**Kick-off memo: folding camera quadcopter**

Our toy customers want a small quadcopter with a camera that a beginner can carry in a school bag and fly the same day. Present ones are too bulky to carry. We plan 200,000 a year, at no more than US$16 ex works for the craft with its battery pack.

**Targets**
- 100 g ready to fly.
- 15 minutes in the air per charge, hovering on no more than 15 W from a 3.7 V supply, with lift in hand to climb until it has to land.
- Folded by hand, propellers on and nothing loose, it fits a box 240 × 150 × 60 mm inside. Once opened, it must not fold in flight.
- Camera in the nose, with live video to a phone. The user can aim it anywhere from level to straight down before take-off.
- The user swaps the pack without tools and can't plug it in upside down. It charges outside the craft from any 500 mA USB port, through the micro-B lead we already supply.
- A blocked propeller loses its drive within half a second.
- It should survive a 1 m fall onto a hard floor.
- Dry use, indoors and on calm days outdoors.

It must work with our existing 2.4 GHz handset.

**How we make things**

We are a plastic toy factory with hand assembly. Two limits are real:
- Our moulds open and shut in one line; we have no side cores.
- Our presses don't reliably fill housing walls thinner than 0.9 mm.

Come back with a layout, the main sizes and an honest list of what falls short.

## Design

**What 15 W and 100 g ask of the rotors**

The ideal power to hover at a given weight falls as the propeller grows, in inverse proportion to its diameter. Four 60 mm propellers straight on their motors would be cheap and simple, but need twice the ideal power of 120 mm ones. I take 120 mm.

Each then needs an estimated 3.6 mN·m in hover. A coreless 7 × 20 mm motor stalls at 3.5 mN·m, so it can't turn one directly. Brushless motors could, but each wants a three-phase controller, and the $16 aim rules out four of those. Brushed motors with a gear stage need one transistor each.

**Where the arms fold**

The rotors stand 148 mm apart across the craft and 136 mm along it. Open, the blade circles cover 268 × 256 mm, so the arms must fold.

Hinges at the body's sides are the obvious choice. Those arms would be about 52 and 60 mm long, with their hinges only 79 mm apart. Folded toward each other, each motor pod runs into the other arm. Folded outward, the pods alone make the craft about 217 mm long, and the blades then fit the box neither lengthwise nor crosswise.

I fix the inner part of each arm to the body and put the hinge 35.5 mm from the rotor. A fold of 120° brings the pods side by side at the waist, with about 1 mm between the screw ears of their gear covers. The blades are parked nearly crosswise. The user must turn them by hand before folding, which the leaflet has to show.

**Keeping an arm open against its own rotor**

Each rotor's reaction pushes its arm toward folding, with 6.7 mN·m at most. A leaf of hard 301 spring steel, 0.3 × 3.8 mm, drops its nose into one of two notches in the arm's eye. I estimate 40 mN·m to leave the stop, and 23 without any friction. Between notches it carries about 6 N on a 10 mm lever: 6 × 60 / (3.8 × 0.3²) ≈ 1,050 MPa. Full-hard 301 can yield at 965 MPa, so the strip needs a harder spring temper, of about 1,700 MPa tensile strength, and the leaf a test of its life over repeated folds. It is cut to length and formed on a multi-slide.

The eye turns on a 5 mm post with 0.1 mm of play a side. The pivot screw draws the cover's post onto the body's post and leaves the eye 0.15 mm of float, so tightening the screw doesn't stiffen the hinge.

**Gears, shaft and bushes**

A 12-tooth pinion drives a 70-tooth gear at module 0.3, a ratio of 5.83 on 12.3 mm centres. Full throttle asks about 1.6 × 3.6 = 5.8 mN·m at 4,500 × √1.6 = 5,700 rpm. With 88 % through the gears, the motor gives 5.8 / (5.83 × 0.88) = 1.13 mN·m at 33,000 rpm. At 3.7 V it has 3.5 × (1 − 33/50) = 1.19 mN·m there; whether the rest and a fresh cell's higher voltage cover the sag of cell and leads is for the lift test to show.

The pinion is PA6 and the gear acetal, since unlike plastics wear each other less. The shaft is 304 stainless steel, cut from wire, ground to 1.96 mm, stepped down at both ends and knurled at its foot. It runs in two bought oil-filled bronze bushes, 2 × 4 × 2 mm, with their middles 12.9 mm apart. Both bush seats and the motor socket belong to one moulding, the pod base, so one tool sets the alignment and the gear centres. The gear is pressed on last against a shim, which sets 0.2 mm of end float.

An acetal adapter carries the polypropylene propeller on two flats under one screw. The steel shaft runs 3.2 mm up into the adapter's spigot, because a bare plastic spigot would take every knock alone.

**Shells for plain two-part moulds**

All housings are ABS, with most walls 0.9 to 1.2 mm thick. At this volume moulding is the only sensible process, and mass keeps the walls at or near the limit of our presses. With no side cores, every side opening runs out to a parting edge or is formed where the mould halves shut on each other. Body, arms and pods therefore split along level seams. The light windows and arm openings are notches in the rims, and the camera's pins lie on its parting line.

Forty-six small thread-forming screws hold it together. At twelve of them, in the arms and the body, the boss stands 1 mm deep in the post or cup it is screwed to, so the joint carries side load as well as the screw.

**Camera aimed by hand**

A servo would tilt the camera in flight, but costs money and grams. The head turns on two moulded pins instead, each with a 3 × 1 mm O-ring squeezed by 20 %. That friction has to hold any angle from level to 90° down against the rotors' shaking and the 2 g head, which gives at most 0.02 N × 7.5 mm = 0.15 mN·m. It is still to be measured.

**Pack and current**

The cell measures 8 × 26 × 44 mm and holds about 900 mAh. Its case slides in from the tail. A sprung tongue in its floor latches it, and the thumb that lifts the tongue also draws the pack out. The plug's poles lie 1.1 mm above the pack's mid-height, so an upturned pack meets its socket 2.2 mm too low and can't mate. A charger board in the pack takes 0.4 A from USB.

Each motor's current is read on a shunt and held to 2.1 A. With 0.4 A for the video board and lamps, the total is 4 × 2.1 + 0.4 = 8.8 A, under the 10 A of the cell's protection board. The cell itself may give 10 C, or 9 A at 0.9 Ah. That leaves only 2 % on an estimated capacity, so its maker must confirm 8.8 A, or the motors' limit must come down. 
A motor stalls at 5.3 A on full voltage, so a fixed cut-off at 2.1 A would miss any propeller blocked below 2.1 / 5.3 = 40 % throttle. The controller must therefore set the cut-off at 2.65 A times the throttle, and at 2.1 A at most. This isn't in the model yet, which has the fixed one. Up to 40 % throttle a blocked motor draws twice that; above, it is held at 2.1 A, which still reaches the cut-off. In hover the motor turns at 26,000 rpm on 1.2 A, which takes 26/50 + 1.2/5.3 = 75 % throttle and puts the cut-off at 2.0 A. A rotor that stays at its cut-off for 0.2 s cuts all four.

**Leads through a moving elbow**

Two thin leads run from each motor down its tower and along the hollow arm. They leave through a 1.9 mm gap between the upper and lower rings of the eye. There they lie on the pivot post, on the side away from the pocket, and wind about 6 mm further round it as the arm folds. A loop before the plug supplies that length.

**Building and repairing it**

1. Each pod is built and closed as a unit.
2. The pods go onto the lower body's posts, followed by leaf, cover and two screws.
3. The flight board goes in already screwed to its deck; then come the video board, the lamps and the plugs.
4. The belly cover brings the camera and clips on, which leaves both hands free for the ribbon.
5. The top shell closes the body from above with six screws from below.
6. Propellers go on next, and the pack, built on its own, slides in last. One or two dots on each propeller match those under its arm.

A propeller changes with one screw. An outer arm comes off once the top shell is open, its motor plug is pulled and its cover is removed.

**Check against the brief**

- Mass 100 g: missed. The estimate is just under 115 g: body 39, pack 26, outer arms 4 × 9, rotors 4 × 2.9, camera 2. Most walls are already at or near our limit. I see no cheap way to save 15 g: would 115 g be acceptable?
- 15 minutes: missed. Four fifths of 0.9 Ah at 3.9 A lasts 11 minutes. Fifteen would need about 1.4 Ah, in a larger and heavier cell whose own weight must be lifted too. At the present cell's 18 / 0.9 = 20 g per Ah that adds 10 g, and hover would then take about 14.4 × (125 / 115)^1.5 = 16.3 W, or 4.4 A. Do we accept 11 minutes, or a heavier craft that misses the 15 W and, just before landing, lifts only 1.3 × 115 / 125 = 1.2 times its weight?
- 15 W in hover: to be tested. The estimated 3.9 A × 3.7 V = 14.4 W leaves only 4 % in hand.
- Lift in hand: to be tested. I expect 1.6 times the weight on a fresh cell, but only 1.3 just before landing.
- Box 240 × 150 × 60 mm: met with blades parked, at about 207 × 132 × 50 mm.
- Folding by hand: met, with 40 / 35.5 = 1.1 N at the rotor. Staying open in flight: to be tested, with an estimated 23 mN·m or more against 6.7.
- Camera from level to straight down: met, 0 to 90°. Holding that aim in flight, video and handset link: to be tested.
- Pack without tools, keyed, USB micro-B within 500 mA: met, at 0.4 A.
- Blocked propeller: missed below 40 % throttle with the model's fixed cut-off. The one that follows the throttle must replace it, to act after 0.2 s. To be tested from the lowest throttle to full, and against false cuts as the rotors start and in flight.
- 1 m fall: at risk, to be tested. The craft lands with 0.115 × 9.81 × 1 = 1.1 J, and a fall on one pod may crack an arm. If it does, the arms must be made thicker, which would add to a mass that is already over.
- Dry use: met; nothing is sealed, and the bushes carry their own oil.
- $16: not costed; parts, mouldings and assembly must be priced before release. Brushed motors, moulded gears, hand tilt and moulds without side cores all serve it.

**A cut-off to prove, and a pack still in question**

The model that follows has the 0.9 Ah pack. The craft can't be released until the new cut-off is in the model and has passed its tests, nor with any other point above still open, nor before the answers on weight and flight time, which settle the size of pack and bay.

design.py (build123d, millimetres) builds the pieces and their assembly, and ends with product, the parts list, where each made piece names the folder of its shop programs. Part 1 of 3:

FILE: design.py
"""Folding camera quadcopter: fixed inner arms, four outer arms that fold at an elbow, geared coreless drives, tilting nose camera."""

import functools
import math

from build123d import *


# Mouldings. The nose points to -y and the craft's left is +x; every z is a height above the floor.
WALL, HULL_WALL = 0.9, 1.0  # the thinnest that fills, to keep the craft light; the keel, the arm covers and the sides of body and pack
DRAFT, CORE_DRAFT, SHELL_DRAFT = 1.0, 0.6, 2.0

# Thread-forming screws, 1.4 mm, and their holes
SCREW_D, HEAD_D, HEAD_H = 1.4, 2.7, 1.16
FINE_D, FINE_PILOT_D, FINE_CLEAR_D, FINE_BOSS_D = 1.0, 0.75, 1.2, 2.6  # the gear cover's 1 mm screws
PILOT_D, CLEAR_D, SINK_D, BOSS_D, POST_D = 1.1, 1.6, 3.0, 3.0, 5.0
NEST, NEST_PLAY = 1.0, 0.1  # how deep a boss stands in the post that it is screwed to, and its play there
LOCATOR_D = 3.3  # the hollow spigots of deck and belly cover

# Rotors and arms
ROTOR_X, ROTOR_Y = 74.0, 68.0
FRONT_SWEEP, REAR_SWEEP = 29.0, 31.5  # of the arms, from the x axis
REACH = 35.5  # elbow to rotor
FOLD = 120.0
# name: side, end, hand (1 folds anticlockwise and spins clockwise), heading of the arm, heading of the blades
ARMS = {
    "front left": (1, -1, 1, -FRONT_SWEEP, 69),
    "rear left": (1, 1, -1, REAR_SWEEP, 78),
    "rear right": (-1, 1, 1, 180 - REAR_SWEEP, 46),
    "front right": (-1, -1, -1, 180 + FRONT_SWEEP, 32),
}

# Body: half outlines as (x, y, corner radius), from nose to tail
SEAM_Z, SHOULDER_Z, KEEL_Z = 22.0, 16.0, 4.6
NOSE = [(0, -71.8, 80), (17.0, -69.8, 1.6), (27.0, -59.6, 2.2), (29.6, -13.6, 1.4)]
WAIST_X, STEP_Y = 24.0, -7.5
TAIL = [(WAIST_X, 26, 250), (21.2, 57.6, 4), (0, 61.6, 70)]
CHIN = [(0, -66.2, 80), (14.6, -64.6, 1.6), (24.8, -55.6, 2.2), (29.2, -13.8, 1.4)]  # the nose outline at the shoulders' underside
HULL_FRONT_Y, HULL_DRAFT = -34.0, 2.0
FLANK_WALL = 1.2  # the hull's tall sides, by which a hand grips the craft
CHEEK = [(20, 24, 0), (24.4, 26.6, 2), (29.4, 31.5, 4), (29.4, 42.5, 3), (20, 45.2, 0)]  # under each rear arm
CHEEK_DRAFT = 4.0
FEET, FOOT_W, FOOT_L, FOOT_DRAFT = [(11.5, -27), (11.5, 40)], 6.5, 9.0, 12.0
# Roof of the top shell: y, height of the crown, x and height of the crease, slope of the band outside it
ROOF = [(-74, 31.1, 19.1, 30.4, 14), (-58, 33.6, 19.0, 33.0, 17), (-40, 35.0, 18.8, 34.3, 17), (-20, 35.8, 18.6, 35.1, 18),
        (0, 35.8, 18.5, 35.1, 21), (18, 35.3, 18.2, 34.6, 27), (34, 34.5, 17.7, 33.8, 34), (49, 33.2, 17.0, 32.6, 39), (64, 31.2, 16.0, 30.7, 42)]
ROOF_EDGE = 0.6  # the blend from the roof into the walls
BUTTON_Y, BUTTON_D, BUTTON_GAP, NECK_W, NECK_END_Y = 18.0, 10.0, 0.6, 4.0, 24.8
MARK_D, MARK_W, MARK_DEEP = 6.2, 0.5, 0.25  # the ring and dash sunk in the button
BUTTON_TOP_Z = 35.3
PUSHER_D, PUSHER_Y, PUSHER_GAP = 2.4, 17.0, 0.3  # the gap keeps the switch open whatever the tolerances
EYE_FROM, EYE_TO, EYE_LOW_Z, EYE_TOP_Z = 3.2, 13.3, 17.6, 28.6  # light windows, along the nose's corner faces
LAMP_SETBACK, LAMP_Z = 10.0, 23.0
NOSE_SCREW, WAIST_SCREW, TAIL_SCREW = (14.6, -41.0), (17.7, -3.0), (17.7, 50.5)
LOCATORS_Y = (-24.0, 10.0)

# Inner arms: u runs outward from the elbow, v toward the pocket
STUB_TIP, STUB_TIP_HALF, STUB_KNEE, STUB_HALF, STUB_SPREAD = 6.0, 5.0, 1.6, 7.5, 0.1
COVER_NOSE = [(STUB_TIP, STUB_TIP_HALF), (STUB_KNEE, STUB_HALF)]  # corners on the pocket's side
FLOOR_NOSE = [(STUB_TIP, 1.5), (4.8, 4.0), (0.6, 7.6)]  # the pocket's floor ends short of the cover
STUB_ROOT, STUB_SKEW = 23.3, 30.0  # the root is cut along the body
STUB_BEVEL_Z, STUB_TOP_Z, STUB_BEVEL, STUB_FALL = 26.1, 28.0, 35.0, 4.0  # the top falls away from a ridge
DIMPLE_U, DIMPLE_D, DIMPLE_DEEP = -10.5, 1.4, 0.15  # takes the scar of the gate
POCKET_END, POCKET_TOP_Z = -12.5, 25.6
PIVOT_D, PIVOT_BORE, PIVOT_SPLIT_Z, PIVOT_SEAT_Z = 5.0, 5.2, 19.0, 17.3
THRUST_D, EYE_FLOAT = 6.8, 0.15  # the pivot screw draws post onto post, and the eye turns freely between the thrust rings
REST_R, REST_D = 8.2, 1.8  # the pad on the pocket's floor, just under the folded arm
STOP_END, STOP_FROM, STOP_TO = 5.4, 5.0, 10.5  # the open stop runs out to the inner arm's tip; the folded stop is a rib
# Detent: a steel leaf, hooked on an anchor post and bent back over the cover's screw post, stands with its nose in a notch of the eye.
# It gives 3.2 N/mm: 3 N in a notch and 6 N (1,100 MPa) between them. An arm leaves its stop at 40 mN m, 23 without any friction; its rotor gives 7 at most.
LEAF_T, LEAF_W, LEAF_BEND_R, LEAF_Z = 0.3, 3.8, 1.2, 17.1
LEAF_TIP, LEAF_RAMP, LEAF_L, LEAF_ROOT, LEAF_HOOK = 0.6, 0.6, 10.0, 5.0, 2.2
LEAF_KNEE, LEAF_FREE = 8.0, 7.0  # the knee as it sits, and how much further it is bent when free
DETENT, DETENT_FLANK, DETENT_LEAD = 0.8, 45.0, 2.5  # the notches lie beyond the stops by the lead, so the nose presses the arm on its stop
LEAF_TOP_Z = LEAF_Z + LEAF_W
HAND_MARK_D, HAND_MARK_DEEP, HAND_MARK_PITCH, HAND_MARK_U = 1.2, 0.2, 1.8, -6.5  # one dot for hand A, two for B, on each propeller and under its arm

# Outer arm and pod: x runs outward from the rotor
POD_R, POD_END, POD_END_HALF, POD_CORNER = 12.6, -17.8, 7.7, 1.4
LID_Z, POD_FOOT_Z, POD_SEAM_Z, POD_RIM_Z, CONE_Z = 10.75, 11.7, 21.3, 29.9, 32.4
FLUTES, FLUTE_ANGLE, FLUTE_R, FLUTE_Z = 12, 17.0, 11.2, 29.6
COLLAR_D, COLLAR_BORE, COLLAR_Z = 8.6, 6.6, 38.3
TOWER_D, TOWER_Z, TOWER_BEVEL, WINDOW_R = 10.4, 39.7, 1.2, 3.0
WINDOWS = [(50, 2.9, 34.4), (138, 4.4, 33.0)]  # in each side of the tower: angle, width, height of the sill
BRIDGE_W, BRIDGE_Z = 4.6, 37.4
SLOT_H, SLOT_ANGLE = 2.7, 50.0  # takes the tongue of a blade guard
ARM_HALF, ARM_LOW_Z, ARM_TOP_Z, ARM_BEVEL, FLARE = 4.5, 17.3, 25.4, 0.8, 1.1
RING_R, CAM_R, FLANK_END = 3.9, 4.5, 0.8  # the eye at the elbow
FORK_END, FORK_TOP_Z = 2.2, 23.2  # the leads leave between the eye's two rings, lying on the post
NUB_X, NUB_Z, LUG_X, LUG_D = 13.2, 13.7, -19.7, 3.3
PLATE_Z, POD_SCREW_R, ARM_SCREW_X = 16.5, 6.7, -24.5
TUBE_D, TUBE_Z, TUBE_BORE = 6.2, 31.0, 3.4
AIR_D, AIR_R, AIR_ANGLES = 4.6, 7.9, (0, 49, -49, 133, -133)  # cooling air through the plate
SPOKES, SPOKE_W, GRILLE_R = 6, 1.6, (2.8, 9.4)  # and through the gear cover

# Drive
MODULE, PINION_TEETH, GEAR_TEETH, SHIFT, DEDENDUM = 0.3, 12, 70, 0.3, 1.4
PINION_BACKLASH, GEAR_BACKLASH = 0.03, 0.06  # with the deep roots, the mesh bears 0.1 of error in its centres
CENTRES = MODULE * (PINION_TEETH + GEAR_TEETH) / 2
MOTOR_D, MOTOR_L, MOTOR_SHAFT_D, MOTOR_SHAFT_L = 7.0, 20.0, 1.0, 4.6  # 720 coreless can
MOTOR_Z = PLATE_Z + WALL
PINION_Z, PINION_W = 13.0, 2.8
GEAR_Z, GEAR_W, GEAR_WEB, GEAR_RIM_R, GEAR_HOLES, GEAR_HOLE_D, HUB_D = 13.3, 2.0, 0.8, 9.1, 6, 4.6, 4.4
BUSH_BORE, BUSH_D, BUSH_L, BUSH_PROUD, BUSH_CHAMFER = 2.0, 4.0, 2.0, 0.2, 0.15  # plain sintered bush 2 x 4 x 2
SHAFT_D, SHAFT_Z, SHAFT_L, SHAFT_CHAMFER = 1.96, 12.4, 28.4, 0.3
KNURL_D, KNURL_L = 1.8, 3.7  # the foot is stepped down, so that the crests of its knurl pass through the bushes
PILOT_END_D, PILOT_END_L = 1.5, 4.6  # the top runs on into the adapter's spigot and takes knocks on the propeller
PRESS, PINION_PRESS = 0.06, 0.03  # interferences
FLOAT, FLOAT_ROOM = 0.1, 0.5  # end float at each bush, set with a shim as the gear is pressed on last; how much further the gear could go
CRUSH_RIBS, CRUSH_D, CRUSH = 6, 1.0, 0.1  # the ribs that grip the motor, and how far each is crushed
BARREL_Z, SPIGOT_D, SPIGOT_FLATS, SPIGOT_Z, SPIGOT_PLAY = 37.6, 3.5, 3.1, 45.8, 0.12

# Propeller, drawn to turn anticlockwise: radius, height of the back on the hub's line, its slope and its curve, thickness
BLADE = [(0, 49.2, 0, 0.012, 1.7), (3, 49.1, 0.2, 0.012, 1.6), (6.5, 48.9, 0.31, 0.013, 1.3), (11, 48.7, 0.34, 0.015, 1.1), (17, 48.6, 0.35, 0.015, 1.0),
         (25, 48.75, 0.34, 0.016, 0.95), (34, 49.0, 0.31, 0.018, 0.9), (43, 49.25, 0.27, 0.021, 0.85), (52, 49.45, 0.25, 0.025, 0.8), (62, 49.55, 0.23, 0.028, 0.8)]
BLADE_HALF = 16.0  # the twisted sheet that the blades are cut from
PROP_R = 60.0
PLANFORM = [(6, -5.6, 8), (18.5, -14.1, 4), (PROP_R, -5.6, 3.6), (PROP_R, 3.4, 3.6), (10, 5.5, 30), (0, 4.6, 20)]
STEM_D, STEM_Z, RECESS_D, RECESS_Z = 5.3, 37.8, 3.4, 46.8
BLADE_MARK = BLADE[2][:2]  # radius and height of the hand mark

# Camera: drawn with its lens along +z, round its tilt axis
CAMERA_Y, CAMERA_Z = -59.6, 11.5
TILT = 90.0
CAMERA_W, CAMERA_H, CAMERA_CORNER, CAMERA_FRONT, CAMERA_SPLIT = 18.4, 11.4, 3.0, 7.5, 3.3
FACE_BEVEL, FACE_T, FACE_WALL, PANEL_INSET, PANEL_DEEP, LENS_D = 1.0, 1.35, 1.2, 1.8, 0.2, 5.6
BARREL_R, PIN_D, PIN_END = 5.5, 3.0, 11.8
CORD_D, RING_X, SQUEEZE = 1.0, 10.7, 0.2  # an O-ring 3 x 1 on each pin gives the tilt its friction
SEAT_R = PIN_D / 2 + CORD_D - SQUEEZE
CAMERA_SCREW_X, CAMERA_BOSS_Z, CAMERA_SEAT_Z = 6.5, 1.5, 0.5
SENSOR_W, SENSOR_BACK, SENSOR_FRONT, RIBBON_W, RIBBON_UP = 8.0, -0.5, 3.0, 12.5, 2.8  # the ribbon ends in 24 ways at 0.5 pitch
SENSOR_PLAY, CHEEK_W = 0.04, 7.0  # two cheeks flank the module's square body and keep the horizon within 0.7 degrees
LENS_PAD_W, LENS_PAD_T, LENS_SQUEEZE = 5.0, 1.0, 0.3
FORK_HALF, FORK_BACK_Y = CAMERA_W / 2 + 0.2, CAMERA_Y + CAMERA_H / 2
BELLY = [(0, -63.6, 0), (13.4, -63.6, 1.6), (14.6, -53, 8), (22.4, -39, 4), (22.4, HULL_FRONT_Y - 0.1, 0), (0, HULL_FRONT_Y - 0.1, 0)]
BELLY_Z, BELLY_DRAFT, BELLY_BEVEL = 6.4, 4.0, 2.2
VENTS, VENT_PITCH, VENT_W, VENT_Y, AIRWAY_HALF, HULL_MOUTH_HALF = 5, 3.2, 1.4, (-50.0, -39.0), 7.0, 15.0
CLIP_X, CLIP_Y, CLIP_W, CLIP_BARB, CLIP_TOP_Z = 10.0, -44.8, 3.6, 0.5, 18.8  # two clips hold the belly cover until it is screwed

# Battery and its bay
CASE_HALF, CASE_FRONT_Y, CASE_Z, CASE_SEAM_Z, BAY_PLAY = 15.0, -17.0, KEEL_Z + HULL_WALL, 15.7, 0.2
CASE_TAIL = [(CASE_HALF, 58.8, 1.4), (0, 61.6, 70)]
CELL_W, CELL_L, CELL_T, CELL_Y = 26.0, 44.0, 8.0, -5.4
TONGUE_W, TONGUE_T, TONGUE_ROOT_Y, TONGUE_END_Y = 14.0, 1.6, 40.6, 57.8  # frees at 4 to 5 N
BARB_W, BARB_Y, BARB_L, BARB_DEEP = 2.3, 55.4, 3.8, 0.8
GRIP_W, GRIP_RIBS, THUMB_Y = 7.4, [(49.8, 3.0), (52.3, 2.8), (54.8, 2.6), (57.2, 1.5)], 46.5  # y and lowest z of the ribs by which a thumb lifts the tongue and draws the pack
LATCH_PLAY, TONGUE_TRAVEL, CELL_PLAY, LEAD_IN = 0.4, 1.3, 0.3, 0.6
CROSS_WALL_Z, END_PAD_W, END_PAD_H = 12.4, 24.0, 4.6
HOOKS_Y, HOOK_W, HOOK_Z, HOOK_CATCH_Z, HOOK_BARB = (-12.6, 52.0), 4.0, 7.0, 8.6, 0.5
POLE_PITCH, POLE_D, POLE_Z, POLE_L, JACK_W, JACK_H, JACK_L, SOCKET_L = 5.0, 1.5, 12.2, 4.5, 9.0, 5.0, 6.4, 5.0  # the poles lie above the middle, so an upturned pack can't mate
PAD_W, PAD_L, PAD_T, PAD_CORNER, PAD_SQUEEZE = 16.0, 24.0, 1.5, 0.8, 0.4
PAD_LAND_Z = CASE_Z + WALL + CELL_T + PAD_T - PAD_SQUEEZE
DECK_Z, DECK_HALF, DECK_FRONT_Y, RAIL_Z, TIE_Z = 16.8, 16.4, -16.0, 6.8, 9.6
DECK_WINDOWS, DECK_WINDOW_HALF = [(-20.0, -12.2), (-10.0, 17.6), (20.0, 57.5)], 12.5
BAY_WINDOWS = [(14.0, -16.0, 8.4), (14.0, 10.6, 34.6), (7.4, 37.4, 43.7)]  # half width, front and back; the last lies between the rear feet
CHARGE_HALF, CHARGE_Y, CHARGE_Z, CHARGE_LEADS, CHARGE_LAMP = 9.0, (45.4, 58.9), 9.0, [(7.2, 49.2), (-7.2, 47.2), (7.2, 47.2)], (-6.6, 53.4)
USB_W, USB_L, USB_H, USB_PROUD, USB_MOUTH = 7.5, 5.0, 2.5, 0.7, (6.9, 1.85, 3.5)  # USB micro-B socket

# Boards
BOARD_T, FLIGHT_Z, VIDEO_Z, BOARD_HOLE_D = 0.8, 21.0, 20.4, 1.7
FLIGHT_HALF, FLIGHT_Y, FLIGHT_SCREWS = 15.7, (-24.0, 30.0), [(12.8, -12.0), (12.8, 18.0)]
VIDEO_HALF, VIDEO_Y, VIDEO_SCREW, VIDEO_REST = 12.5, (-53.0, -25.0), (9.8, -38.0), (10.5, -50.0)
# Plugs as pitch, length beyond the pins, width, socket's height, mated height, pin: JST EH and Molex PicoBlade
EH, PICO = (2.5, 5.0, 3.8, 6.0, 8.1, 0.64), (1.25, 3.0, 3.2, 4.2, 5.6, 0.35)
PIN_HOLE, WIRE_HOLE = {EH: 1.0, PICO: 0.5}, 0.75
MOTOR_PLUG_X, MOTOR_PLUG_Y, LAMP_PLUG, LINK_PLUG, VIDEO_PLUG = 10.5, {-1: -20.0, 1: 26.0}, (12.2, -5.8), (0.0, -14.0), (0.0, -28.0)
SWITCH_W, SWITCH_H, PLUNGER_D, PLUNGER_H, STROKE = 4.5, 2.6, 2.4, 3.8, 0.25
BAROMETER, FOAM_W, FOAM_T, FOAM_WINDOW, FOAM_CAP_W, FOAM_CAP_T = (-10.4, 2.4), 9.6, 3.0, 3.6, 7.0, 1.0
RADIO_AERIAL, VIDEO_AERIAL, RIBBON_Y = (13.8, 12.4), (-10.4, -27.6), -49.0
SOCKET_Y = CASE_FRONT_Y - 0.1 - SOCKET_L / 2


def polar(r, angle):
    return r * math.cos(math.radians(angle)), r * math.sin(math.radians(angle))


def pair(*spots):
    """Each spot and its mirror image across the craft's middle."""
    return [(side * x, y) for x, y in spots for side in (1, -1)]


def mirrored(half):
    """All corners of an outline from those of its left half; a corner on the middle without a radius is none."""
    return [c for c in half if c[0] or c[2]] + [(-x, y, r) for x, y, r in reversed(half) if x]


def outline(corners, inset=0.0):
    """A sketch through corners (x, y, radius), anticlockwise, drawn in by inset."""
    points, bends = [Vector(x, y) for x, y, _ in corners], []
    for k, (here, (_, _, r)) in enumerate(zip(points, corners)):
        come, go = (here - points[k - 1]).normalized(), (points[(k + 1) % len(points)] - here).normalized()
        turn = math.atan2(come.cross(go).Z, come.dot(go))
        left = Vector(0, 0, 1).cross(come + go).normalized()
        tip = here + left * (inset / math.cos(turn / 2))
        r = r and max(r - math.copysign(1, turn) * inset, 0.4)
        run, sag = r * math.tan(abs(turn) / 2), math.copysign(r / math.cos(turn / 2) - r, turn)
        bends.append((tip - come * run, tip + left * sag, tip + go * run, r))
    with BuildSketch(mode=Mode.PRIVATE) as sketch:
        with BuildLine():
            for k, (start, middle, end, r) in enumerate(bends):
                Line(bends[k - 1][2], start)
                if r:
                    ThreePointArc(start, middle, end)
        make_face()
    return sketch.sketch


def disc(d, *spots):
    with BuildSketch(mode=Mode.PRIVATE) as sketch:
        with Locations(*(spots or [(0, 0)])):
            Circle(d / 2)
    return sketch.sketch


def panel(x0, x1, y0, y1, r=0.0):
    (x0, x1), (y0, y1) = sorted((x0, x1)), sorted((y0, y1))
    return outline([(x0, y0, r), (x1, y0, r), (x1, y1, r), (x0, y1, r)])


def patch(w, l, x=0.0, y=0.0, r=0.0):
    return panel(x - w / 2, x + w / 2, y - l / 2, y + l / 2, r)


def prism(sketch, z0, z1, draft=DRAFT, mode=Mode.ADD):
    """The sketch, laid at height z0 and extruded to z1, its sides leaning in by draft."""
    faces = [Pos(0, 0, z0) * (f if (f.normal_at().Z > 0) == (z1 > z0) else -f) for f in sketch.faces()]
    return extrude(faces, abs(z1 - z0), taper=draft, mode=mode)


def hollow(sketch, z0, z1, draft=DRAFT):
    return prism(sketch, z0, z1, draft, Mode.SUBTRACT)


def lean(height, draft):
    return height * math.tan(math.radians(draft))


def turned(profile, mode=Mode.ADD, at=(0, 0)):
    """The profile (radius, z), revolved about a vertical axis."""
    with BuildSketch(Plane.XZ, mode=Mode.PRIVATE) as sketch:
        Polygon(*profile, align=None)
    return revolve((Pos(*at) * sketch.sketch).faces(), Axis((*at, 0), (0, 0, 1)), mode=mode)


def pilots(spots, z0, z1, d=PILOT_D):
    """Holes for thread-forming screws, each with a lead-in at z0."""
    way = math.copysign(1, z1 - z0)
    for spot in spots:
        turned([(0, z0), (d / 2 + 0.15, z0), (d / 2, z0 + 0.3 * way), (d / 2, z1), (0, z1)], Mode.SUBTRACT, spot)


def nests(spots, z, d=BOSS_D):
    """Seats with a lead-in, sunk from height z, for the bosses of the piece that is screwed on."""
    r = (d + NEST_PLAY) / 2
    for spot in spots:
        turned([(0, z), (r + 0.2, z), (r + 0.02, z - 0.3), (r, z - NEST), (0, z - NEST)], Mode.SUBTRACT, spot)


def hand_mark(hand, x):
    return disc(HAND_MARK_D, *([(x, 0)] if hand > 0 else [(x + side * HAND_MARK_PITCH / 2, 0) for side in (1, -1)]))


def pod_place(arm):
    side, end, _, heading, _ = ARMS[arm]
    return Location((side * ROTOR_X, end * ROTOR_Y, 0), (0, 0, heading))


def elbow_place(arm):
    return pod_place(arm) * Pos(-REACH, 0)


def handed(shape, hand):
    return shape if hand > 0 else shape.mirror(Plane.XZ)


def on_arms(shape):
    """A shape drawn at one elbow, at all four."""
    return [elbow_place(arm) * handed(shape, ARMS[arm][2]) for arm in ARMS]


def eye_place():
    """The middle of the left light window, x pointing out of it."""
    a, b = Vector(*NOSE[1][:2]), Vector(*NOSE[2][:2])
    along = (b - a).normalized()
    return Location(a + along * ((EYE_FROM + EYE_TO) / 2), (0, 0, math.degrees(math.atan2(-along.X, along.Y))))


def on_eyes(shape):
    return [eye_place() * shape, (eye_place() * shape).mirror(Plane.YZ)]


# ---------------------------------------------------------------- inner arms


def stub_outline(inset=0.0, longer=0.0, nose=COVER_NOSE):
    """An inner arm from above; its root is cut parallel to the body's side."""
    c, s = polar(1, STUB_SKEW)
    half = lambda u: STUB_HALF + STUB_SPREAD * (STUB_KNEE - u)
    root = lambda side: (-STUB_ROOT - longer - side * s * half(0)) / (c - side * s * STUB_SPREAD)
    return outline([(root(-1), -half(root(-1)), 0), (STUB_KNEE, -STUB_HALF, 0), (STUB_TIP, -STUB_TIP_HALF, 0),
                    *[(u, v, 0) for u, v in nose], (root(1), half(root(1)), 0)], inset)


def pocket_outline():
    """What the outer arm sweeps; its straight side is the open stop."""
    stop, far, wide = -ARM_HALF - 0.05, STUB_TIP + 2, STUB_HALF + 3
    return outline([(POCKET_END, stop, 0), (STOP_END, stop, 0), (STOP_END + 1.3, stop - 2, 0), (far, stop - 2, 0), (far, wide, 0), (POCKET_END, wide, 0)])


def shoulder_outline():
    """The solid shoulder behind the open stop."""
    return stub_outline(0.6) & panel(STUB_KNEE - 0.2, STUB_TIP, -STUB_HALF, 0.1 - ARM_HALF)


@functools.cache
def cover_body(inset=0.0, longer=4.0):
    """The outside of an arm cover, or with inset the room in it."""
    bevel_z = STUB_BEVEL_Z - inset * 0.3
    with BuildPart(mode=Mode.PRIVATE) as body:
        prism(stub_outline(inset, longer), SEAM_Z, bevel_z, SHELL_DRAFT)
        prism(stub_outline(inset + lean(bevel_z - SEAM_Z, SHELL_DRAFT), longer), bevel_z, STUB_TOP_Z + 0.1, STUB_BEVEL)
        with BuildSketch(Plane.YZ):
            ridge, wide = STUB_TOP_Z - inset, 2 * STUB_HALF
            Polygon((0, ridge), (-wide, ridge - lean(wide, STUB_FALL)), (-wide, SEAM_Z - 1), (wide, SEAM_Z - 1), (wide, ridge - lean(wide, STUB_FALL)), align=None)
        extrude(amount=2 * STUB_ROOT, both=True, mode=Mode.INTERSECT)
    return body.part


def root_end():
    return Rot(0, 0, STUB_SKEW) * panel(-STUB_ROOT - 15, -STUB_ROOT, -25, 40)


def leaf_place():
    """x points from the elbow to the detent leaf's nose."""
    return Rot(0, 0, 180 + FOLD / 2)


def leaf_runs():
    """The leaf from its tip to its hook: each straight and the bend after it, anticlockwise."""
    r = LEAF_BEND_R + LEAF_T / 2
    long = LEAF_L - (2 * r + LEAF_RAMP) * polar(1, DETENT_FLANK)[0]
    return [(LEAF_TIP, 2 * DETENT_FLANK), (LEAF_RAMP, -DETENT_FLANK), (long, -LEAF_KNEE), (LEAF_ROOT, -90), (LEAF_HOOK, 0)]


def leaf_stations():
    """Where each straight and each bend of the leaf's middle line begins, x along it; the last is the hook's end."""
    r = LEAF_BEND_R + LEAF_T / 2
    here = Location((CAM_R - DETENT + LEAF_BEND_R + LEAF_T, 0), 270 - DETENT_FLANK) * Pos(-LEAF_TIP, -r)
    stations = [here]
    for length, turn in leaf_runs():
        side = math.copysign(r, turn)
        stations += [here := here * Pos(length, 0), here := here * Pos(0, side) * Rot(0, 0, turn) * Pos(0, -side)]
    return stations[:-1]


def beside_leaf(station, along, across):
    """A spot at the elbow, measured from a station of the leaf."""
    return tuple((leaf_place() * leaf_stations()[station] * Pos(along, across)).position)[:2]


def cover_screw():
    """Its post is the leaf's fulcrum."""
    return beside_leaf(5, 0, (POST_D + LEAF_T) / 2)


def cover_screws():
    u, v = cover_screw()
    return [tuple((elbow_place(arm) * Pos(u, v * ARMS[arm][2])).position)[:2] for arm in ARMS]


def make_detent_leaf():
    stations, r = leaf_stations(), LEAF_BEND_R + LEAF_T / 2
    with BuildPart() as leaf:
        with BuildSketch():
            with BuildLine():
                for k, (length, turn) in enumerate(leaf_runs()):
                    Line(stations[2 * k].position, stations[2 * k + 1].position)
                    if turn:
                        JernArc(stations[2 * k + 1].position, stations[2 * k + 1].x_axis.direction, r, turn)
            trace(line_width=LEAF_T)
        extrude(amount=LEAF_W / 2, both=True)
    return leaf.part


def make_arm_cover(hand):
    roof_z, rib_z = STUB_TOP_Z - HULL_WALL + 0.1, LEAF_TOP_Z + 0.2
    u, v = cover_screw()
    with BuildPart() as cover:
        add(cover_body())
        add(cover_body(HULL_WALL, 7.0), mode=Mode.SUBTRACT)
        hollow(root_end(), STUB_TOP_Z + 1, SEAM_Z - 1)
        prism(shoulder_outline(), STUB_BEVEL_Z + 0.6, SEAM_Z, 0)
        hollow(pocket_outline(), SEAM_Z, POCKET_TOP_Z)
        # the long post of the pivot, with its thrust ring
        prism(disc(THRUST_D), roof_z, ARM_TOP_Z + EYE_FLOAT)
        turned([(0, roof_z), (PIVOT_D / 2, roof_z), (PIVOT_D / 2, ARM_TOP_Z), (PIVOT_D / 2 - 0.06, PIVOT_SPLIT_Z + 0.3), (PIVOT_D / 2 - 0.36, PIVOT_SPLIT_Z), (0, PIVOT_SPLIT_Z)])
        # a screw boss that makes one beam of cover and body; its ribs keep the leads out of the pocket, keep the leaf down, and brace it
        prism(disc(BOSS_D + 0.15, (u, v)), roof_z, LEAF_TOP_Z - NEST, CORE_DRAFT)
        prism(panel(u, -CAM_R - 1.3, v - 0.6, v + 0.6), roof_z, rib_z, CORE_DRAFT)
        prism(Location((u, v), FOLD / 2) * panel(0, POST_D / 2 + 1, -0.6, 0.6), roof_z, rib_z, CORE_DRAFT)
        prism(panel(u - 0.6, u + 0.6, -STUB_HALF, v), roof_z, POCKET_TOP_Z - 0.4, CORE_DRAFT)
        pilots([(0, 0)], PIVOT_SPLIT_Z, roof_z - 0.3)
        pilots([(u, v)], LEAF_TOP_Z - NEST, roof_z - 0.3)
        hollow(disc(DIMPLE_D, (DIMPLE_U, 0)), STUB_TOP_Z, STUB_TOP_Z - DIMPLE_DEEP, 0)
        if hand < 0:
            mirror(about=Plane.XZ, mode=Mode.REPLACE)
    return cover.part


def make_arm_cover_a():
    return make_arm_cover(1)


def make_arm_cover_b():
    return make_arm_cover(-1)


# ---------------------------------------------------------------- body


def body_outline(inset=0.0):
    return outline(mirrored([*NOSE, (WAIST_X, STEP_Y, 0.6), *TAIL]), inset)


def tail_outline(inset=0.0):
    return outline(mirrored([(0, STEP_Y, 0), (WAIST_X, STEP_Y, 0), *[(x, y, 0 if x else r) for x, y, r in TAIL]]), inset)


@functools.cache
def roof(lower=0.0):
    """All that lies under the shell's crown and its two sloping bands."""
    sections = []
    for y, crown, x, z, slope in ROOF:
        x, z, far = x - lean(lower, slope / 2), z - lower, 33.0
        rim = z - lean(far - x, slope)
        with BuildSketch(Plane.XZ.offset(-y), mode=Mode.PRIVATE) as section:
            with BuildLine():
                ThreePointArc((-x, z), (0, crown - lower), (x, z))
                Polyline((x, z), (far, rim), (far, 5), (-far, 5), (-far, rim), (-x, z))
            make_face()
        sections.append(section.sketch)
    return loft(sections, mode=Mode.PRIVATE)


@functools.cache
def shell_body(inset=0.0):
    """The outside of the top shell, or with inset the room in it."""
    with BuildPart(mode=Mode.PRIVATE) as body:
        prism(body_outline(inset * HULL_WALL / WALL), SEAM_Z, SEAM_Z + 15, SHELL_DRAFT)
        add(roof(inset), mode=Mode.INTERSECT)
        if not inset:
            top, walls = (body.faces().filter_by(lambda face: low < face.normal_at().Z < high) for low, high in ((0.3, 2), (0, 0.3)))
            fillet(top.edges() & walls.edges(), ROOF_EDGE)
    return body.part


def eye_outline():
    return panel(-4.5, 1.5, (EYE_FROM - EYE_TO) / 2, (EYE_TO - EYE_FROM) / 2)


@functools.cache
def shell_notches():
    """Where the arm covers and the light come through the shell's rim."""
    with BuildPart(mode=Mode.PRIVATE) as window:
        prism(eye_outline(), SEAM_Z, EYE_TOP_Z, 5)
    return on_arms(cover_body(-0.12, 1.0)) + on_eyes(window.part)


def button_slot():
    with BuildSketch(mode=Mode.PRIVATE) as slot:
        for grow, mode in ((BUTTON_GAP, Mode.ADD), (0, Mode.SUBTRACT)):
            add(disc(BUTTON_D + 2 * grow, (0, BUTTON_Y)), mode=mode)
            add(panel(-NECK_W / 2 - grow, NECK_W / 2 + grow, BUTTON_Y, NECK_END_Y), mode=mode)
    return slot.sketch


def button_mark():
    with BuildSketch(mode=Mode.PRIVATE) as mark:
        with Locations((0, BUTTON_Y)):
            Circle(MARK_D / 2)
            Circle(MARK_D / 2 - MARK_W, mode=Mode.SUBTRACT)
        add(panel(-1.6, 1.6, BUTTON_Y - MARK_D, BUTTON_Y), mode=Mode.SUBTRACT)
        add(panel(-MARK_W / 2, MARK_W / 2, BUTTON_Y - MARK_D / 2 - 0.3, BUTTON_Y - 0.4))
    return mark.sketch


def flank_x(y):
    """Half the body's width at the seam, ahead of the rear arms."""
    (x0, y0, _), (x1, y1, _) = NOSE[-2:]
    return x0 + (x1 - x0) * (y - y0) / (y1 - y0) if y < STEP_Y else WAIST_X


def make_top_shell():
    top, deck_top = SEAM_Z + 15, DECK_Z + WALL
    bosses = [(NOSE_SCREW, SHOULDER_Z + NEST + WALL), (WAIST_SCREW, deck_top), (TAIL_SCREW, deck_top)]
    with BuildPart(mode=Mode.PRIVATE) as inside:
        for spot, z in bosses:
            prism(disc(BOSS_D + 2 * lean(top - z, CORE_DRAFT), *pair(spot)), top, z, CORE_DRAFT)
        for side in (1, -1):
            prism(patch(3.0, 1.2, side * (TAIL_SCREW[0] + 2), TAIL_SCREW[1]), top, SEAM_Z + 0.2, CORE_DRAFT)
            # locators that reach into the lower body
            for y in LOCATORS_Y:
                x = flank_x(y) - FLANK_WALL
                prism(panel(side * (x - 1.7), side * (x + 0.35), y - 0.65, y + 0.65), top, SEAM_Z + 0.1, CORE_DRAFT)
                prism(panel(side * (x - 1.5), side * (x - 0.15), y - 0.48, y + 0.48), SEAM_Z + 0.1, SEAM_Z - 1.8)
        prism(disc(MARK_D + 1.6, (0, BUTTON_Y)), top, BUTTON_TOP_Z - WALL - 0.35)
        prism(disc(PUSHER_D, (0, PUSHER_Y)), top, FLIGHT_Z + BOARD_T + PLUNGER_H + PUSHER_GAP)
        add(roof(WALL / 2), mode=Mode.INTERSECT)
    with BuildPart() as shell:
        add(shell_body())
        add(shell_body(WALL), mode=Mode.SUBTRACT)
        add(shell_notches(), mode=Mode.SUBTRACT)
        add(inside.part)
        for spot, z in bosses:
            pilots(pair(spot), z, z + 8)
        hollow(button_slot(), top, BUTTON_TOP_Z - 2, 0)
        hollow(button_mark(), top, BUTTON_TOP_Z - MARK_DEEP, 0)
    return shell.part


@functools.cache
def tub_body(inset=0.0):
    """The outside of the lower body with its inner arms, or with inset the room in it."""
    rise, wide = inset / (SEAM_Z - SHOULDER_Z), inset * HULL_WALL / WALL
    chin = [(x + (a - x) * rise, y + (b - y) * rise, r) for (x, y, r), (a, b, _) in zip(CHIN, NOSE)]
    setback = lambda half: [(x - 0.15 * inset * (k == 2), y + 0.5 * inset * (k < 3), r) for k, (x, y, r) in enumerate(half)]
    with BuildPart(mode=Mode.PRIVATE) as stub:
        prism(stub_outline(wide, 3 * wide, FLOOR_NOSE), SEAM_Z, SHOULDER_Z + inset, SHELL_DRAFT)
    with BuildPart(mode=Mode.PRIVATE) as body:
        prism(outline(mirrored([(0, HULL_FRONT_Y, 0), (WAIST_X, HULL_FRONT_Y, 3), *TAIL]), inset * FLANK_WALL / WALL), SEAM_Z, KEEL_Z + wide, HULL_DRAFT)
        step = [(WAIST_X - 2, STEP_Y + 2.4, 0), (0, STEP_Y + 2.4, 0)]
        loft([Pos(0, 0, SEAM_Z) * outline(mirrored(setback(NOSE) + step), wide),
              Pos(0, 0, SHOULDER_Z + inset) * outline(mirrored(setback(chin) + [(x, y - 0.3, r) for x, y, r in step]), wide)], ruled=True)
        for side in (1, -1):
            cheek = outline([(x - 3 * inset * (r == 0), y, r) for x, y, r in CHEEK], wide)
            prism(cheek if side > 0 else cheek.mirror(Plane.YZ), SHOULDER_Z + 2 * inset, KEEL_Z + wide, CHEEK_DRAFT)
        for x, y in pair(*FEET):
            grow = lean(2 * inset, FOOT_DRAFT) - 1.05 * inset
            prism(patch(FOOT_W + 2 * grow, FOOT_L + 2 * grow, x, y, 2.2 + grow), KEEL_Z + 2 * inset, inset, FOOT_DRAFT)
        add(on_arms(stub.part))
    return body.part


@functools.cache
def tub_notches():
    """What is cut from the lower body's rim: arm pockets, light windows, the battery's mouth and the air's way from the belly into the hull."""
    with BuildPart(mode=Mode.PRIVATE) as pocket:
        prism(pocket_outline(), SEAM_Z, SHOULDER_Z + WALL, CORE_DRAFT)
    with BuildPart(mode=Mode.PRIVATE) as window:
        prism(panel(-6.5, 1.5, (EYE_FROM - EYE_TO) / 2, (EYE_TO - EYE_FROM) / 2), SEAM_Z, EYE_LOW_Z, 12)
    with BuildPart(mode=Mode.PRIVATE) as mouth:
        half = CASE_HALF + BAY_PLAY + 0.1
        prism(panel(-half, half, TAIL_SCREW[1] + 4, TAIL[-1][1] + 1), SEAM_Z, CASE_Z, CORE_DRAFT)
        with BuildPart() as lead_in:
            prism(panel(0.2 - half, half - 0.2, TAIL_SCREW[1] + 4, TAIL[-1][1] + 0.8), CASE_Z, CASE_Z - 0.5, 0)
            hollow(tail_outline(lean(SEAM_Z - CASE_Z, HULL_DRAFT) - 0.1), CASE_Z - 0.5, CASE_Z, 60)
    with BuildPart(mode=Mode.PRIVATE) as airway:
        prism(panel(-AIRWAY_HALF, AIRWAY_HALF, HULL_FRONT_Y - 2.5, HULL_FRONT_Y + 3), SEAM_Z, BELLY_Z + WALL, CORE_DRAFT)
        prism(panel(-HULL_MOUTH_HALF, HULL_MOUTH_HALF, HULL_FRONT_Y - 0.6, HULL_FRONT_Y + 3), SEAM_Z, BELLY_Z + WALL, CORE_DRAFT)
    return on_arms(pocket.part) + on_eyes(window.part) + [mouth.part, airway.part]


@functools.cache
def tub_recesses():
    """What is sunk into the lower body from below: screw heads and the camera's room."""
    with BuildPart(mode=Mode.PRIVATE) as recesses:
        prism(disc(SINK_D + 0.25, *pair(WAIST_SCREW, TAIL_SCREW)), KEEL_Z, DECK_Z - NEST - WALL, CORE_DRAFT)
        prism(disc(SINK_D + 0.1, *cover_screws()), SHOULDER_Z, LEAF_TOP_Z - NEST - WALL)
        prism(disc(LOCATOR_D + NEST_PLAY, *pair(NOSE_SCREW)), SHOULDER_Z, SHOULDER_Z + NEST)
        prism(disc(SINK_D, *[tuple(elbow_place(arm).position)[:2] for arm in ARMS]), SHOULDER_Z, PIVOT_SEAT_Z)
        prism(panel(-FORK_HALF, FORK_HALF, NOSE[0][1], FORK_BACK_Y + 2.5), SHOULDER_Z, CAMERA_Z + CAMERA_H / 2)
    return recesses.part


def make_lower_body():
    floor_z, shelf_z = CASE_Z, SHOULDER_Z + WALL
    with BuildPart(mode=Mode.PRIVATE) as shoulder:
        prism(shoulder_outline(), shelf_z, SEAM_Z, CORE_DRAFT)
    with BuildPart(mode=Mode.PRIVATE) as elbow:
        prism(disc(THRUST_D), shelf_z, ARM_LOW_Z)
        prism(stub_outline(0.4, nose=FLOOR_NOSE) & panel(-1, STUB_TIP, -ARM_HALF - 0.5, THRUST_D / 2 - 0.5), shelf_z, ARM_LOW_Z - 0.1, 0)
        turned([(0, shelf_z), (PIVOT_D / 2, shelf_z), (PIVOT_D / 2, PIVOT_SPLIT_Z - 0.3), (PIVOT_D / 2 - 0.3, PIVOT_SPLIT_Z), (0, PIVOT_SPLIT_Z)])
        prism(disc(REST_D, polar(REST_R, FOLD + 12)), shelf_z, ARM_LOW_Z - 0.05, 30)
        # the folded stop runs on into the side wall, and stiffens the pocket's floor
        stop = [tuple((Rot(0, 0, FOLD) * Pos(along, ARM_HALF + back)).position)[:2] for along, back in ((STOP_FROM, 1.5), (STOP_FROM, 0), (STOP_TO, 0))]
        web = [(POCKET_END - 1, STUB_HALF + 1.1), (POCKET_END - 1, STUB_HALF), (stop[2][0] - 1.0, stop[2][1] - 1.25)]
        prism(outline([(*corner, 0) for corner in stop + web]), shelf_z, LEAF_TOP_Z, CORE_DRAFT)
        # the leaf's fulcrum, its anchor with a strut, the heel behind its hook, and the ledge that it stands on
        anchor = beside_leaf(7, 0, -LEAF_BEND_R - LEAF_T / 2)
        prism(disc(POST_D + 0.04, cover_screw()), shelf_z, LEAF_TOP_Z, CORE_DRAFT)
        prism(disc(2 * LEAF_BEND_R, anchor), shelf_z, LEAF_TOP_Z, CORE_DRAFT)
        prism(Location(anchor, 35) * panel(0, 3.6, -0.55, 0.55), shelf_z, LEAF_TOP_Z - 0.1, CORE_DRAFT)
        prism(disc(1.6, beside_leaf(9, -0.3, 0.9 + LEAF_T / 2)), shelf_z, LEAF_TOP_Z, CORE_DRAFT)
        prism(disc(LEAF_ROOT + 1, beside_leaf(6, 1.8, 0)), shelf_z, LEAF_Z, 0)
        nests([cover_screw()], LEAF_TOP_Z)
    with BuildPart(mode=Mode.PRIVATE) as cradle:
        prism(panel(-LAMP_SETBACK + 1.05, -LAMP_SETBACK + 2.75, -2.7, 2.7), shelf_z - 0.3, LAMP_Z + 1.2, CORE_DRAFT)
        with BuildSketch(Plane.YZ.offset(-LAMP_SETBACK)):
            with Locations((0, LAMP_Z + 2)):
                SlotCenterToCenter(4, 3.05, rotation=90)
        extrude(amount=4, mode=Mode.SUBTRACT)
    with BuildPart() as tub:
        add(tub_body())
        add(tub_body(WALL), mode=Mode.SUBTRACT)
        add(on_arms(shoulder.part))
        add(tub_notches(), mode=Mode.SUBTRACT)
        add(on_arms(elbow.part) + on_eyes(cradle.part))
        # battery bay: rails, guide ribs that carry the deck, screw posts, end stops and the socket's abutment
        bay = CASE_HALF + BAY_PLAY
        for side in (1, -1):
            prism(panel(side * (bay - 0.15), side * (bay + 0.85), CASE_FRONT_Y, TAIL_SCREW[1]), floor_z, RAIL_Z)
            for _, y in FLIGHT_SCREWS:
                prism(panel(side * (bay - 0.1), side * (bay + 2.4), y - 0.7, y + 0.7), floor_z, DECK_Z, CORE_DRAFT)
                prism(panel(side * (bay + 1), side * (WAIST_X - 0.8), y - 0.7, y + 0.7), floor_z, TIE_Z, CORE_DRAFT)
            prism(panel(side * 7, side * 8.4, CASE_FRONT_Y - 4, CASE_FRONT_Y), floor_z, POLE_Z, CORE_DRAFT)
            prism(patch(2.2, 1.4, side * (TAIL_SCREW[0] + 1.9), TAIL_SCREW[1]), floor_z, DECK_Z, CORE_DRAFT)
        prism(panel(-3, 3, SOCKET_Y - SOCKET_L / 2 - 1.4, SOCKET_Y - SOCKET_L / 2), floor_z, POLE_Z + 2, CORE_DRAFT)
        prism(disc(POST_D + 0.2, *pair(WAIST_SCREW, TAIL_SCREW)), floor_z, DECK_Z, CORE_DRAFT)
        nests(pair(WAIST_SCREW, TAIL_SCREW), DECK_Z, LOCATOR_D)
        for half, y0, y1 in BAY_WINDOWS:
            hollow(panel(-half, half, y0, y1, 3), floor_z, KEEL_Z, 0)
        # the latch's window, and a notch out to the tail for its grip
        hollow(panel(-TONGUE_W / 2 - LATCH_PLAY, TONGUE_W / 2 + LATCH_PLAY, THUMB_Y, BARB_Y + LATCH_PLAY, 0.4), floor_z, KEEL_Z, 0)
        hollow(panel(-GRIP_W / 2 - LATCH_PLAY, GRIP_W / 2 + LATCH_PLAY, BARB_Y, TAIL[-1][1]), floor_z, KEEL_Z, 0)
        # nose: seats of the shell's bosses, bosses and rests of the video board, tabs that squeeze the camera's rings
        prism(disc(POST_D + 0.3, *pair(NOSE_SCREW)), shelf_z, shelf_z + NEST)
        prism(disc(BOSS_D + 0.2, *pair(VIDEO_SCREW)), shelf_z, VIDEO_Z)
        prism(disc(1.8, *pair(VIDEO_REST)), shelf_z, VIDEO_Z)
        hollow(panel(-AIRWAY_HALF, AIRWAY_HALF, VENT_Y[0] + 2, HULL_FRONT_Y, 2), shelf_z, SHOULDER_Z, 0)  # air from the belly's vents to the video board
        hollow(patch(2 * CLIP_X + 0.1, CLIP_W + 2, 0, CLIP_Y, 0.5), shelf_z, SHOULDER_Z, 0)
        for arm, (_, _, hand, _, _) in ARMS.items():
            hollow(elbow_place(arm) * hand_mark(hand, HAND_MARK_U), SHOULDER_Z, SHOULDER_Z + HAND_MARK_DEEP, 0)
        for side in (1, -1):
            prism(panel(side * (FORK_HALF + 0.1), side * PIN_END, CAMERA_Y - SEAT_R + 0.1, CAMERA_Y + SEAT_R - 0.1), SHOULDER_Z, CAMERA_Z + SEAT_R)
        add(tub_recesses(), mode=Mode.SUBTRACT)
        pilots(pair(VIDEO_SCREW), VIDEO_Z, SHOULDER_Z)
        hollow(disc(CLEAR_D, *pair(NOSE_SCREW, WAIST_SCREW, TAIL_SCREW), *cover_screws(), *[tuple(elbow_place(arm).position)[:2] for arm in ARMS]), DECK_Z - NEST - WALL, SEAM_Z, 0)
    return tub.part

def make_deck():
    top = DECK_Z + WALL
    mouth = CASE_HALF + BAY_PLAY - 0.1
    with BuildSketch(mode=Mode.PRIVATE) as tail:
        add(body_outline(0.15))
        add(panel(-mouth, mouth, TAIL_SCREW[1], 70), mode=Mode.INTERSECT)
    with BuildSketch(mode=Mode.PRIVATE) as bulkhead:
        add(tail.sketch)
        add(Pos(0, -1.1) * body_outline(0.15), mode=Mode.SUBTRACT)
    with BuildSketch(mode=Mode.PRIVATE) as plate:
        add(panel(-DECK_HALF, DECK_HALF, DECK_FRONT_Y, TAIL_SCREW[1] + 3, 1.5))
        add(tail.sketch)
        add(disc(POST_D + 0.1, *pair(WAIST_SCREW, TAIL_SCREW)))
        add([panel(-DECK_WINDOW_HALF, DECK_WINDOW_HALF, y0, y1, 3) for y0, y1 in DECK_WINDOWS], mode=Mode.SUBTRACT)
    with BuildPart(mode=Mode.PRIVATE) as lead_in:
        prism(panel(-DECK_HALF, DECK_HALF, TAIL_SCREW[1] + 5, TAIL[-1][1] + 1), DECK_Z, DECK_Z + LEAD_IN, 0)
        hollow(tail_outline(0.1), DECK_Z + LEAD_IN, DECK_Z, 55)
    with BuildPart() as deck:
        prism(plate.sketch, DECK_Z, top, 0)
        add(lead_in.part, mode=Mode.SUBTRACT)
        # each ear has a spigot into its post below, and a cup for the shell's boss above
        prism(disc(LOCATOR_D, *pair(WAIST_SCREW, TAIL_SCREW)), DECK_Z, DECK_Z - NEST + 0.1, 2)
        prism(disc(POST_D + 0.1, *pair(WAIST_SCREW, TAIL_SCREW)), top, top + NEST)
        nests(pair(WAIST_SCREW, TAIL_SCREW), top + NEST)
        hollow(disc(CLEAR_D, *pair(WAIST_SCREW, TAIL_SCREW)), top, DECK_Z - NEST, 0)
        prism(bulkhead.sketch, top, SEAM_Z - 0.05, CORE_DRAFT)
        prism(disc(BOSS_D + 0.3, *pair(*FLIGHT_SCREWS)), top, FLIGHT_Z)
        for x, y in FLIGHT_SCREWS:  # beams that take the push on the plugs and the button
            prism(panel(-x, x, y + 0.2, y + 1.4), top, FLIGHT_Z - 0.1, CORE_DRAFT)
        pilots(pair(*FLIGHT_SCREWS), FLIGHT_Z, DECK_Z)
    return deck.part


@functools.cache
def belly_room(inset=WALL):
    """The room in the belly cover; the hull closes it at the back."""
    with BuildPart(mode=Mode.PRIVATE) as room:
        prism(outline(mirrored([(0, FORK_BACK_Y + 0.15, 0), (BELLY[2][0] - 0.7, FORK_BACK_Y + 0.15, 0), BELLY[3], (BELLY[3][0], HULL_FRONT_Y + 3, 0), (0, HULL_FRONT_Y + 3, 0)]), inset), SHOULDER_Z, BELLY_Z + inset, BELLY_DRAFT)
        for side in (1, -1):
            cheek = panel(side * (FORK_HALF + 0.1 + inset), side * (BELLY[2][0] - 0.6 - inset), CAMERA_Y + SEAT_R + 0.1 + inset, FORK_BACK_Y + 3)
            prism(cheek, SHOULDER_Z, BELLY_Z + 0.8 + inset, BELLY_DRAFT)
    return room.part


@functools.cache
def belly_slots():
    """The seats of the camera's rings and the ribbon's way, all open to the top."""
    with BuildPart(mode=Mode.PRIVATE) as slots:
        with BuildSketch(Plane.YZ):
            with BuildLine():
                r, wide = SEAT_R, SEAT_R + 0.08
                ThreePointArc((CAMERA_Y - r, CAMERA_Z), (CAMERA_Y, CAMERA_Z - r), (CAMERA_Y + r, CAMERA_Z))
                Polyline((CAMERA_Y + r, CAMERA_Z), (CAMERA_Y + wide, SHOULDER_Z), (CAMERA_Y - wide, SHOULDER_Z), (CAMERA_Y - r, CAMERA_Z))
            make_face()
        extrude(amount=PIN_END + 0.3, both=True)
        prism(patch(2 * PIN_END + 0.5, 6, 0, CAMERA_Y), SHOULDER_Z, BELLY_Z, DRAFT, Mode.INTERSECT)
        prism(patch(RIBBON_W + 1, 4, 0, FORK_BACK_Y + 1), SHOULDER_Z, CAMERA_Z - 0.5)
    return slots.part


@functools.cache
def belly_recesses():
    """What is sunk into the belly cover from below: screw heads, and the windows that free the clips' barbs in the mould."""
    with BuildPart(mode=Mode.PRIVATE) as recesses:
        prism(disc(SINK_D + 0.2, *pair(NOSE_SCREW)), BELLY_Z, SHOULDER_Z - WALL, CORE_DRAFT)
        for side in (1, -1):
            prism(panel(side * (CLIP_X - 0.15), side * (CLIP_X + 1.3), CLIP_Y - CLIP_W / 2 - 0.3, CLIP_Y + CLIP_W / 2 + 0.3), BELLY_Z, SHOULDER_Z + WALL + 0.03, CORE_DRAFT)
    return recesses.part


def make_belly_cover():
    front, floor_z = BELLY[0][1], BELLY_Z + WALL
    with BuildPart(mode=Mode.PRIVATE) as clip:
        with BuildSketch(Plane.XZ):
            inner, outer = CLIP_X - WALL - 0.1, CLIP_X + CLIP_BARB
            Polygon((inner - 0.2, floor_z), (outer, floor_z), (outer, SHOULDER_Z + WALL + 0.4), (CLIP_X - 0.15, CLIP_TOP_Z), (inner, CLIP_TOP_Z), align=None)
        extrude(amount=CLIP_W, both=True)
        prism(patch(6, CLIP_W, CLIP_X, 0), floor_z, CLIP_TOP_Z, CORE_DRAFT, Mode.INTERSECT)
    with BuildPart() as belly:
        prism(outline(mirrored(BELLY)), SHOULDER_Z, BELLY_Z, BELLY_DRAFT)
        with BuildSketch(Plane.YZ):
            Polygon((front - 1, BELLY_Z + BELLY_BEVEL + 1), (front - 1, BELLY_Z - 1), (front + 2 * BELLY_BEVEL + 2, BELLY_Z - 1), align=None)
        extrude(amount=WAIST_X, both=True, mode=Mode.SUBTRACT)
        add(belly_room(), mode=Mode.SUBTRACT)
        hollow(panel(-FORK_HALF - 0.05, FORK_HALF + 0.05, front - 2, FORK_BACK_Y + 0.12), BELLY_Z, SHOULDER_Z, CORE_DRAFT)
        add(belly_slots(), mode=Mode.SUBTRACT)
        prism(disc(POST_D + 0.2, *pair(NOSE_SCREW)), BELLY_Z + WALL, SHOULDER_Z, CORE_DRAFT)
        prism(disc(LOCATOR_D, *pair(NOSE_SCREW)), SHOULDER_Z, SHOULDER_Z + NEST - 0.1, 3)  # spigots that locate it in the lower body
        add([Location((0, CLIP_Y), turn) * clip.part for turn in (0, 180)])
        add(belly_recesses(), mode=Mode.SUBTRACT)
        hollow(disc(CLEAR_D, *pair(NOSE_SCREW)), SHOULDER_Z + NEST, SHOULDER_Z - WALL, 0)
        for k in range(VENTS):
            x = (k - (VENTS - 1) / 2) * VENT_PITCH
            hollow(panel(x - VENT_W / 2, x + VENT_W / 2, *VENT_Y, 0.6), BELLY_Z + WALL, BELLY_Z, 0)
    return belly.part


# ---------------------------------------------------------------- outer arm and pod


def pod_outline(inset=0.0):
    """A circle round the rotor, drawn out to a flat end round the motor."""
    corner, r, big = Vector(POD_END + POD_CORNER, POD_END_HALF - POD_CORNER * 0.75), POD_CORNER - inset, POD_R - inset
    touch = math.degrees(math.atan2(corner.Y, corner.X) - math.acos((POD_R - POD_CORNER) / corner.length))
    upper = [Vector(*polar(big, touch)), corner + Vector(*polar(r, touch)), corner + Vector(*polar(r, (touch + 180) / 2)), corner + Vector(-r, 0)]
    lower = [Vector(p.X, -p.Y) for p in upper]
    with BuildSketch(mode=Mode.PRIVATE) as sketch:
        with BuildLine():
            ThreePointArc(lower[0], (big, 0), upper[0])
            for side in (upper, lower):
                Line(side[0], side[1])
                ThreePointArc(*side[1:])
            Line(upper[3], lower[3])
        make_face()
    return sketch.sketch


def arm_outline(inset=0.0):
    return panel(FLANK_END - REACH + inset, POD_END + 1.5, inset - ARM_HALF, ARM_HALF - inset)


def flare_outline():
    """The straight flare where the arm meets the pod."""
    x0, x1, half = POD_END - FLARE, POD_END + 0.5, ARM_HALF + FLARE + 0.4
    return outline([(x0, 0.1 - ARM_HALF, 0), (x1, -half, 0), (x1, half, 0), (x0, ARM_HALF - 0.1, 0)])


def pod_screws():
    return [(0, POD_SCREW_R), (0, -POD_SCREW_R)]


def tower_profile(inset):
    r, top = TOWER_D / 2 - inset, TOWER_Z - inset
    bevel = TOWER_BEVEL - 0.6 * inset
    return [(0, FLUTE_Z - 2 * inset), (r, FLUTE_Z - 2 * inset), (r - 0.12, top - bevel), (r - 0.12 - bevel, top), (0, top)]


@functools.cache
def pod_top_room(inset=WALL):
    with BuildPart(mode=Mode.PRIVATE) as room:
        prism(pod_outline(inset + 0.1), POD_SEAM_Z, FLUTE_Z - inset)
        prism(arm_outline(inset + 0.05), POD_SEAM_Z, ARM_TOP_Z - inset - 0.1)
        turned(tower_profile(inset + 0.05), at=(-CENTRES, 0))
        prism(panel(-CENTRES, -COLLAR_BORE / 2 - inset, inset - BRIDGE_W / 2, BRIDGE_W / 2 - inset), FLUTE_Z - 2 * inset, BRIDGE_Z - inset)
    return room.part


@functools.cache
def pod_top_notches():
    """The guard's slot and the leads' way out, both cut from the rim."""
    with BuildPart(mode=Mode.PRIVATE) as notches:
        prism(outline([(POD_R / 2, 0, 0), (*polar(POD_R / 2, -SLOT_ANGLE), 0), (*polar(POD_R + 9, -SLOT_ANGLE), 0), (*polar(POD_R + 9, SLOT_ANGLE), 0), (*polar(POD_R / 2, SLOT_ANGLE), 0)][1:]), POD_SEAM_Z, POD_SEAM_Z + SLOT_H)
        prism(panel(-REACH - 2 * RING_R, FORK_END - REACH, -ARM_HALF - 1, ARM_HALF + 1), POD_SEAM_Z, FORK_TOP_Z)
    return notches.part


@functools.cache
def tower_windows():
    with BuildPart(mode=Mode.PRIVATE) as windows:
        for angle, wide, sill_z in WINDOWS:
            for side in (1, -1):
                prism(Location((-CENTRES, 0), side * angle) * panel(WINDOW_R, TOWER_D / 2 + 0.6, -wide / 2, wide / 2), TOWER_Z + 0.2, sill_z, 2)
    return windows.part


def make_pod_top():
    ceiling = FLUTE_Z - WALL
    with BuildPart() as top:
        prism(pod_outline(0.1), POD_SEAM_Z, POD_RIM_Z)
        fillet(top.edges().group_by(Axis.Z)[-1], 0.6)
        turned([(0, POD_RIM_Z), (FLUTE_R + 0.5, POD_RIM_Z), (COLLAR_D / 2 - 0.3, CONE_Z), (0, CONE_Z)])
        for k in range(FLUTES):
            if k != FLUTES // 2:
                flute = [(*polar(r, 360 * k / FLUTES + side * FLUTE_ANGLE / 2), 0) for r, side in ((3.6, -1), (FLUTE_R, -1), (FLUTE_R, 1), (3.6, 1))]
                hollow(outline(flute), CONE_Z, FLUTE_Z, 3)
        prism(disc(COLLAR_D + 0.1), FLUTE_Z, COLLAR_Z)
        turned(tower_profile(0), at=(-CENTRES, 0))
        prism(panel(-CENTRES, 0, -BRIDGE_W / 2, BRIDGE_W / 2), FLUTE_Z, BRIDGE_Z)
        # upper half of the arm
        bevel_z = ARM_TOP_Z - ARM_BEVEL
        prism(arm_outline(0.05), POD_SEAM_Z, bevel_z)
        prism(arm_outline(0.05 + lean(bevel_z - POD_SEAM_Z, DRAFT)), bevel_z, ARM_TOP_Z, 35)
        prism(flare_outline(), POD_SEAM_Z, ARM_TOP_Z)
        with BuildSketch(Plane.XZ):
            Polygon((POD_END - FLARE, ARM_TOP_Z - 0.1), (POD_END + 0.5, ARM_TOP_Z - 0.1), (POD_END + 0.5, ARM_TOP_Z + FLARE + 0.3), align=None)
        extrude(amount=ARM_HALF - 0.2, both=True)
        add(pod_top_room(), mode=Mode.SUBTRACT)
        add(pod_top_notches(), mode=Mode.SUBTRACT)
        prism(disc(2 * RING_R, (-REACH, 0)), FORK_TOP_Z, ARM_TOP_Z)
        turned([(0, FORK_TOP_Z), (PIVOT_BORE / 2, FORK_TOP_Z), (PIVOT_BORE / 2 - 0.04, ARM_TOP_Z - 0.3), (PIVOT_BORE / 2 + 0.26, ARM_TOP_Z), (0, ARM_TOP_Z)], Mode.SUBTRACT, (-REACH, 0))
        hollow(disc(COLLAR_BORE), ceiling, COLLAR_Z, CORE_DRAFT)
        # three ribs centre the motor's can, and a pad keeps it from rising
        for angle in (90, 180, 270):
            rib = panel(MOTOR_D / 2 - 0.05, TOWER_D / 2 - 0.6, -0.55, 0.55)
            prism(Location((-CENTRES, 0, 0), (0, 0, angle)) * rib, TOWER_Z - WALL - 0.2, POD_RIM_Z, CORE_DRAFT)
        prism(disc(2.4, (-CENTRES, 0)), TOWER_Z - WALL, MOTOR_Z + MOTOR_L + 0.2)
        add(tower_windows(), mode=Mode.SUBTRACT)
        prism(disc(BOSS_D + 0.2, *pod_screws()), ceiling, POD_SEAM_Z, CORE_DRAFT)
        pilots(pod_screws(), POD_SEAM_Z, ceiling - 1)
        # the boss whose screw makes one tube of the arm's two halves
        prism(disc(BOSS_D + 0.1, (ARM_SCREW_X, 0)), ARM_TOP_Z - WALL, POD_SEAM_Z - NEST, CORE_DRAFT)
        pilots([(ARM_SCREW_X, 0)], POD_SEAM_Z - NEST, ARM_TOP_Z - WALL)
    return top.part
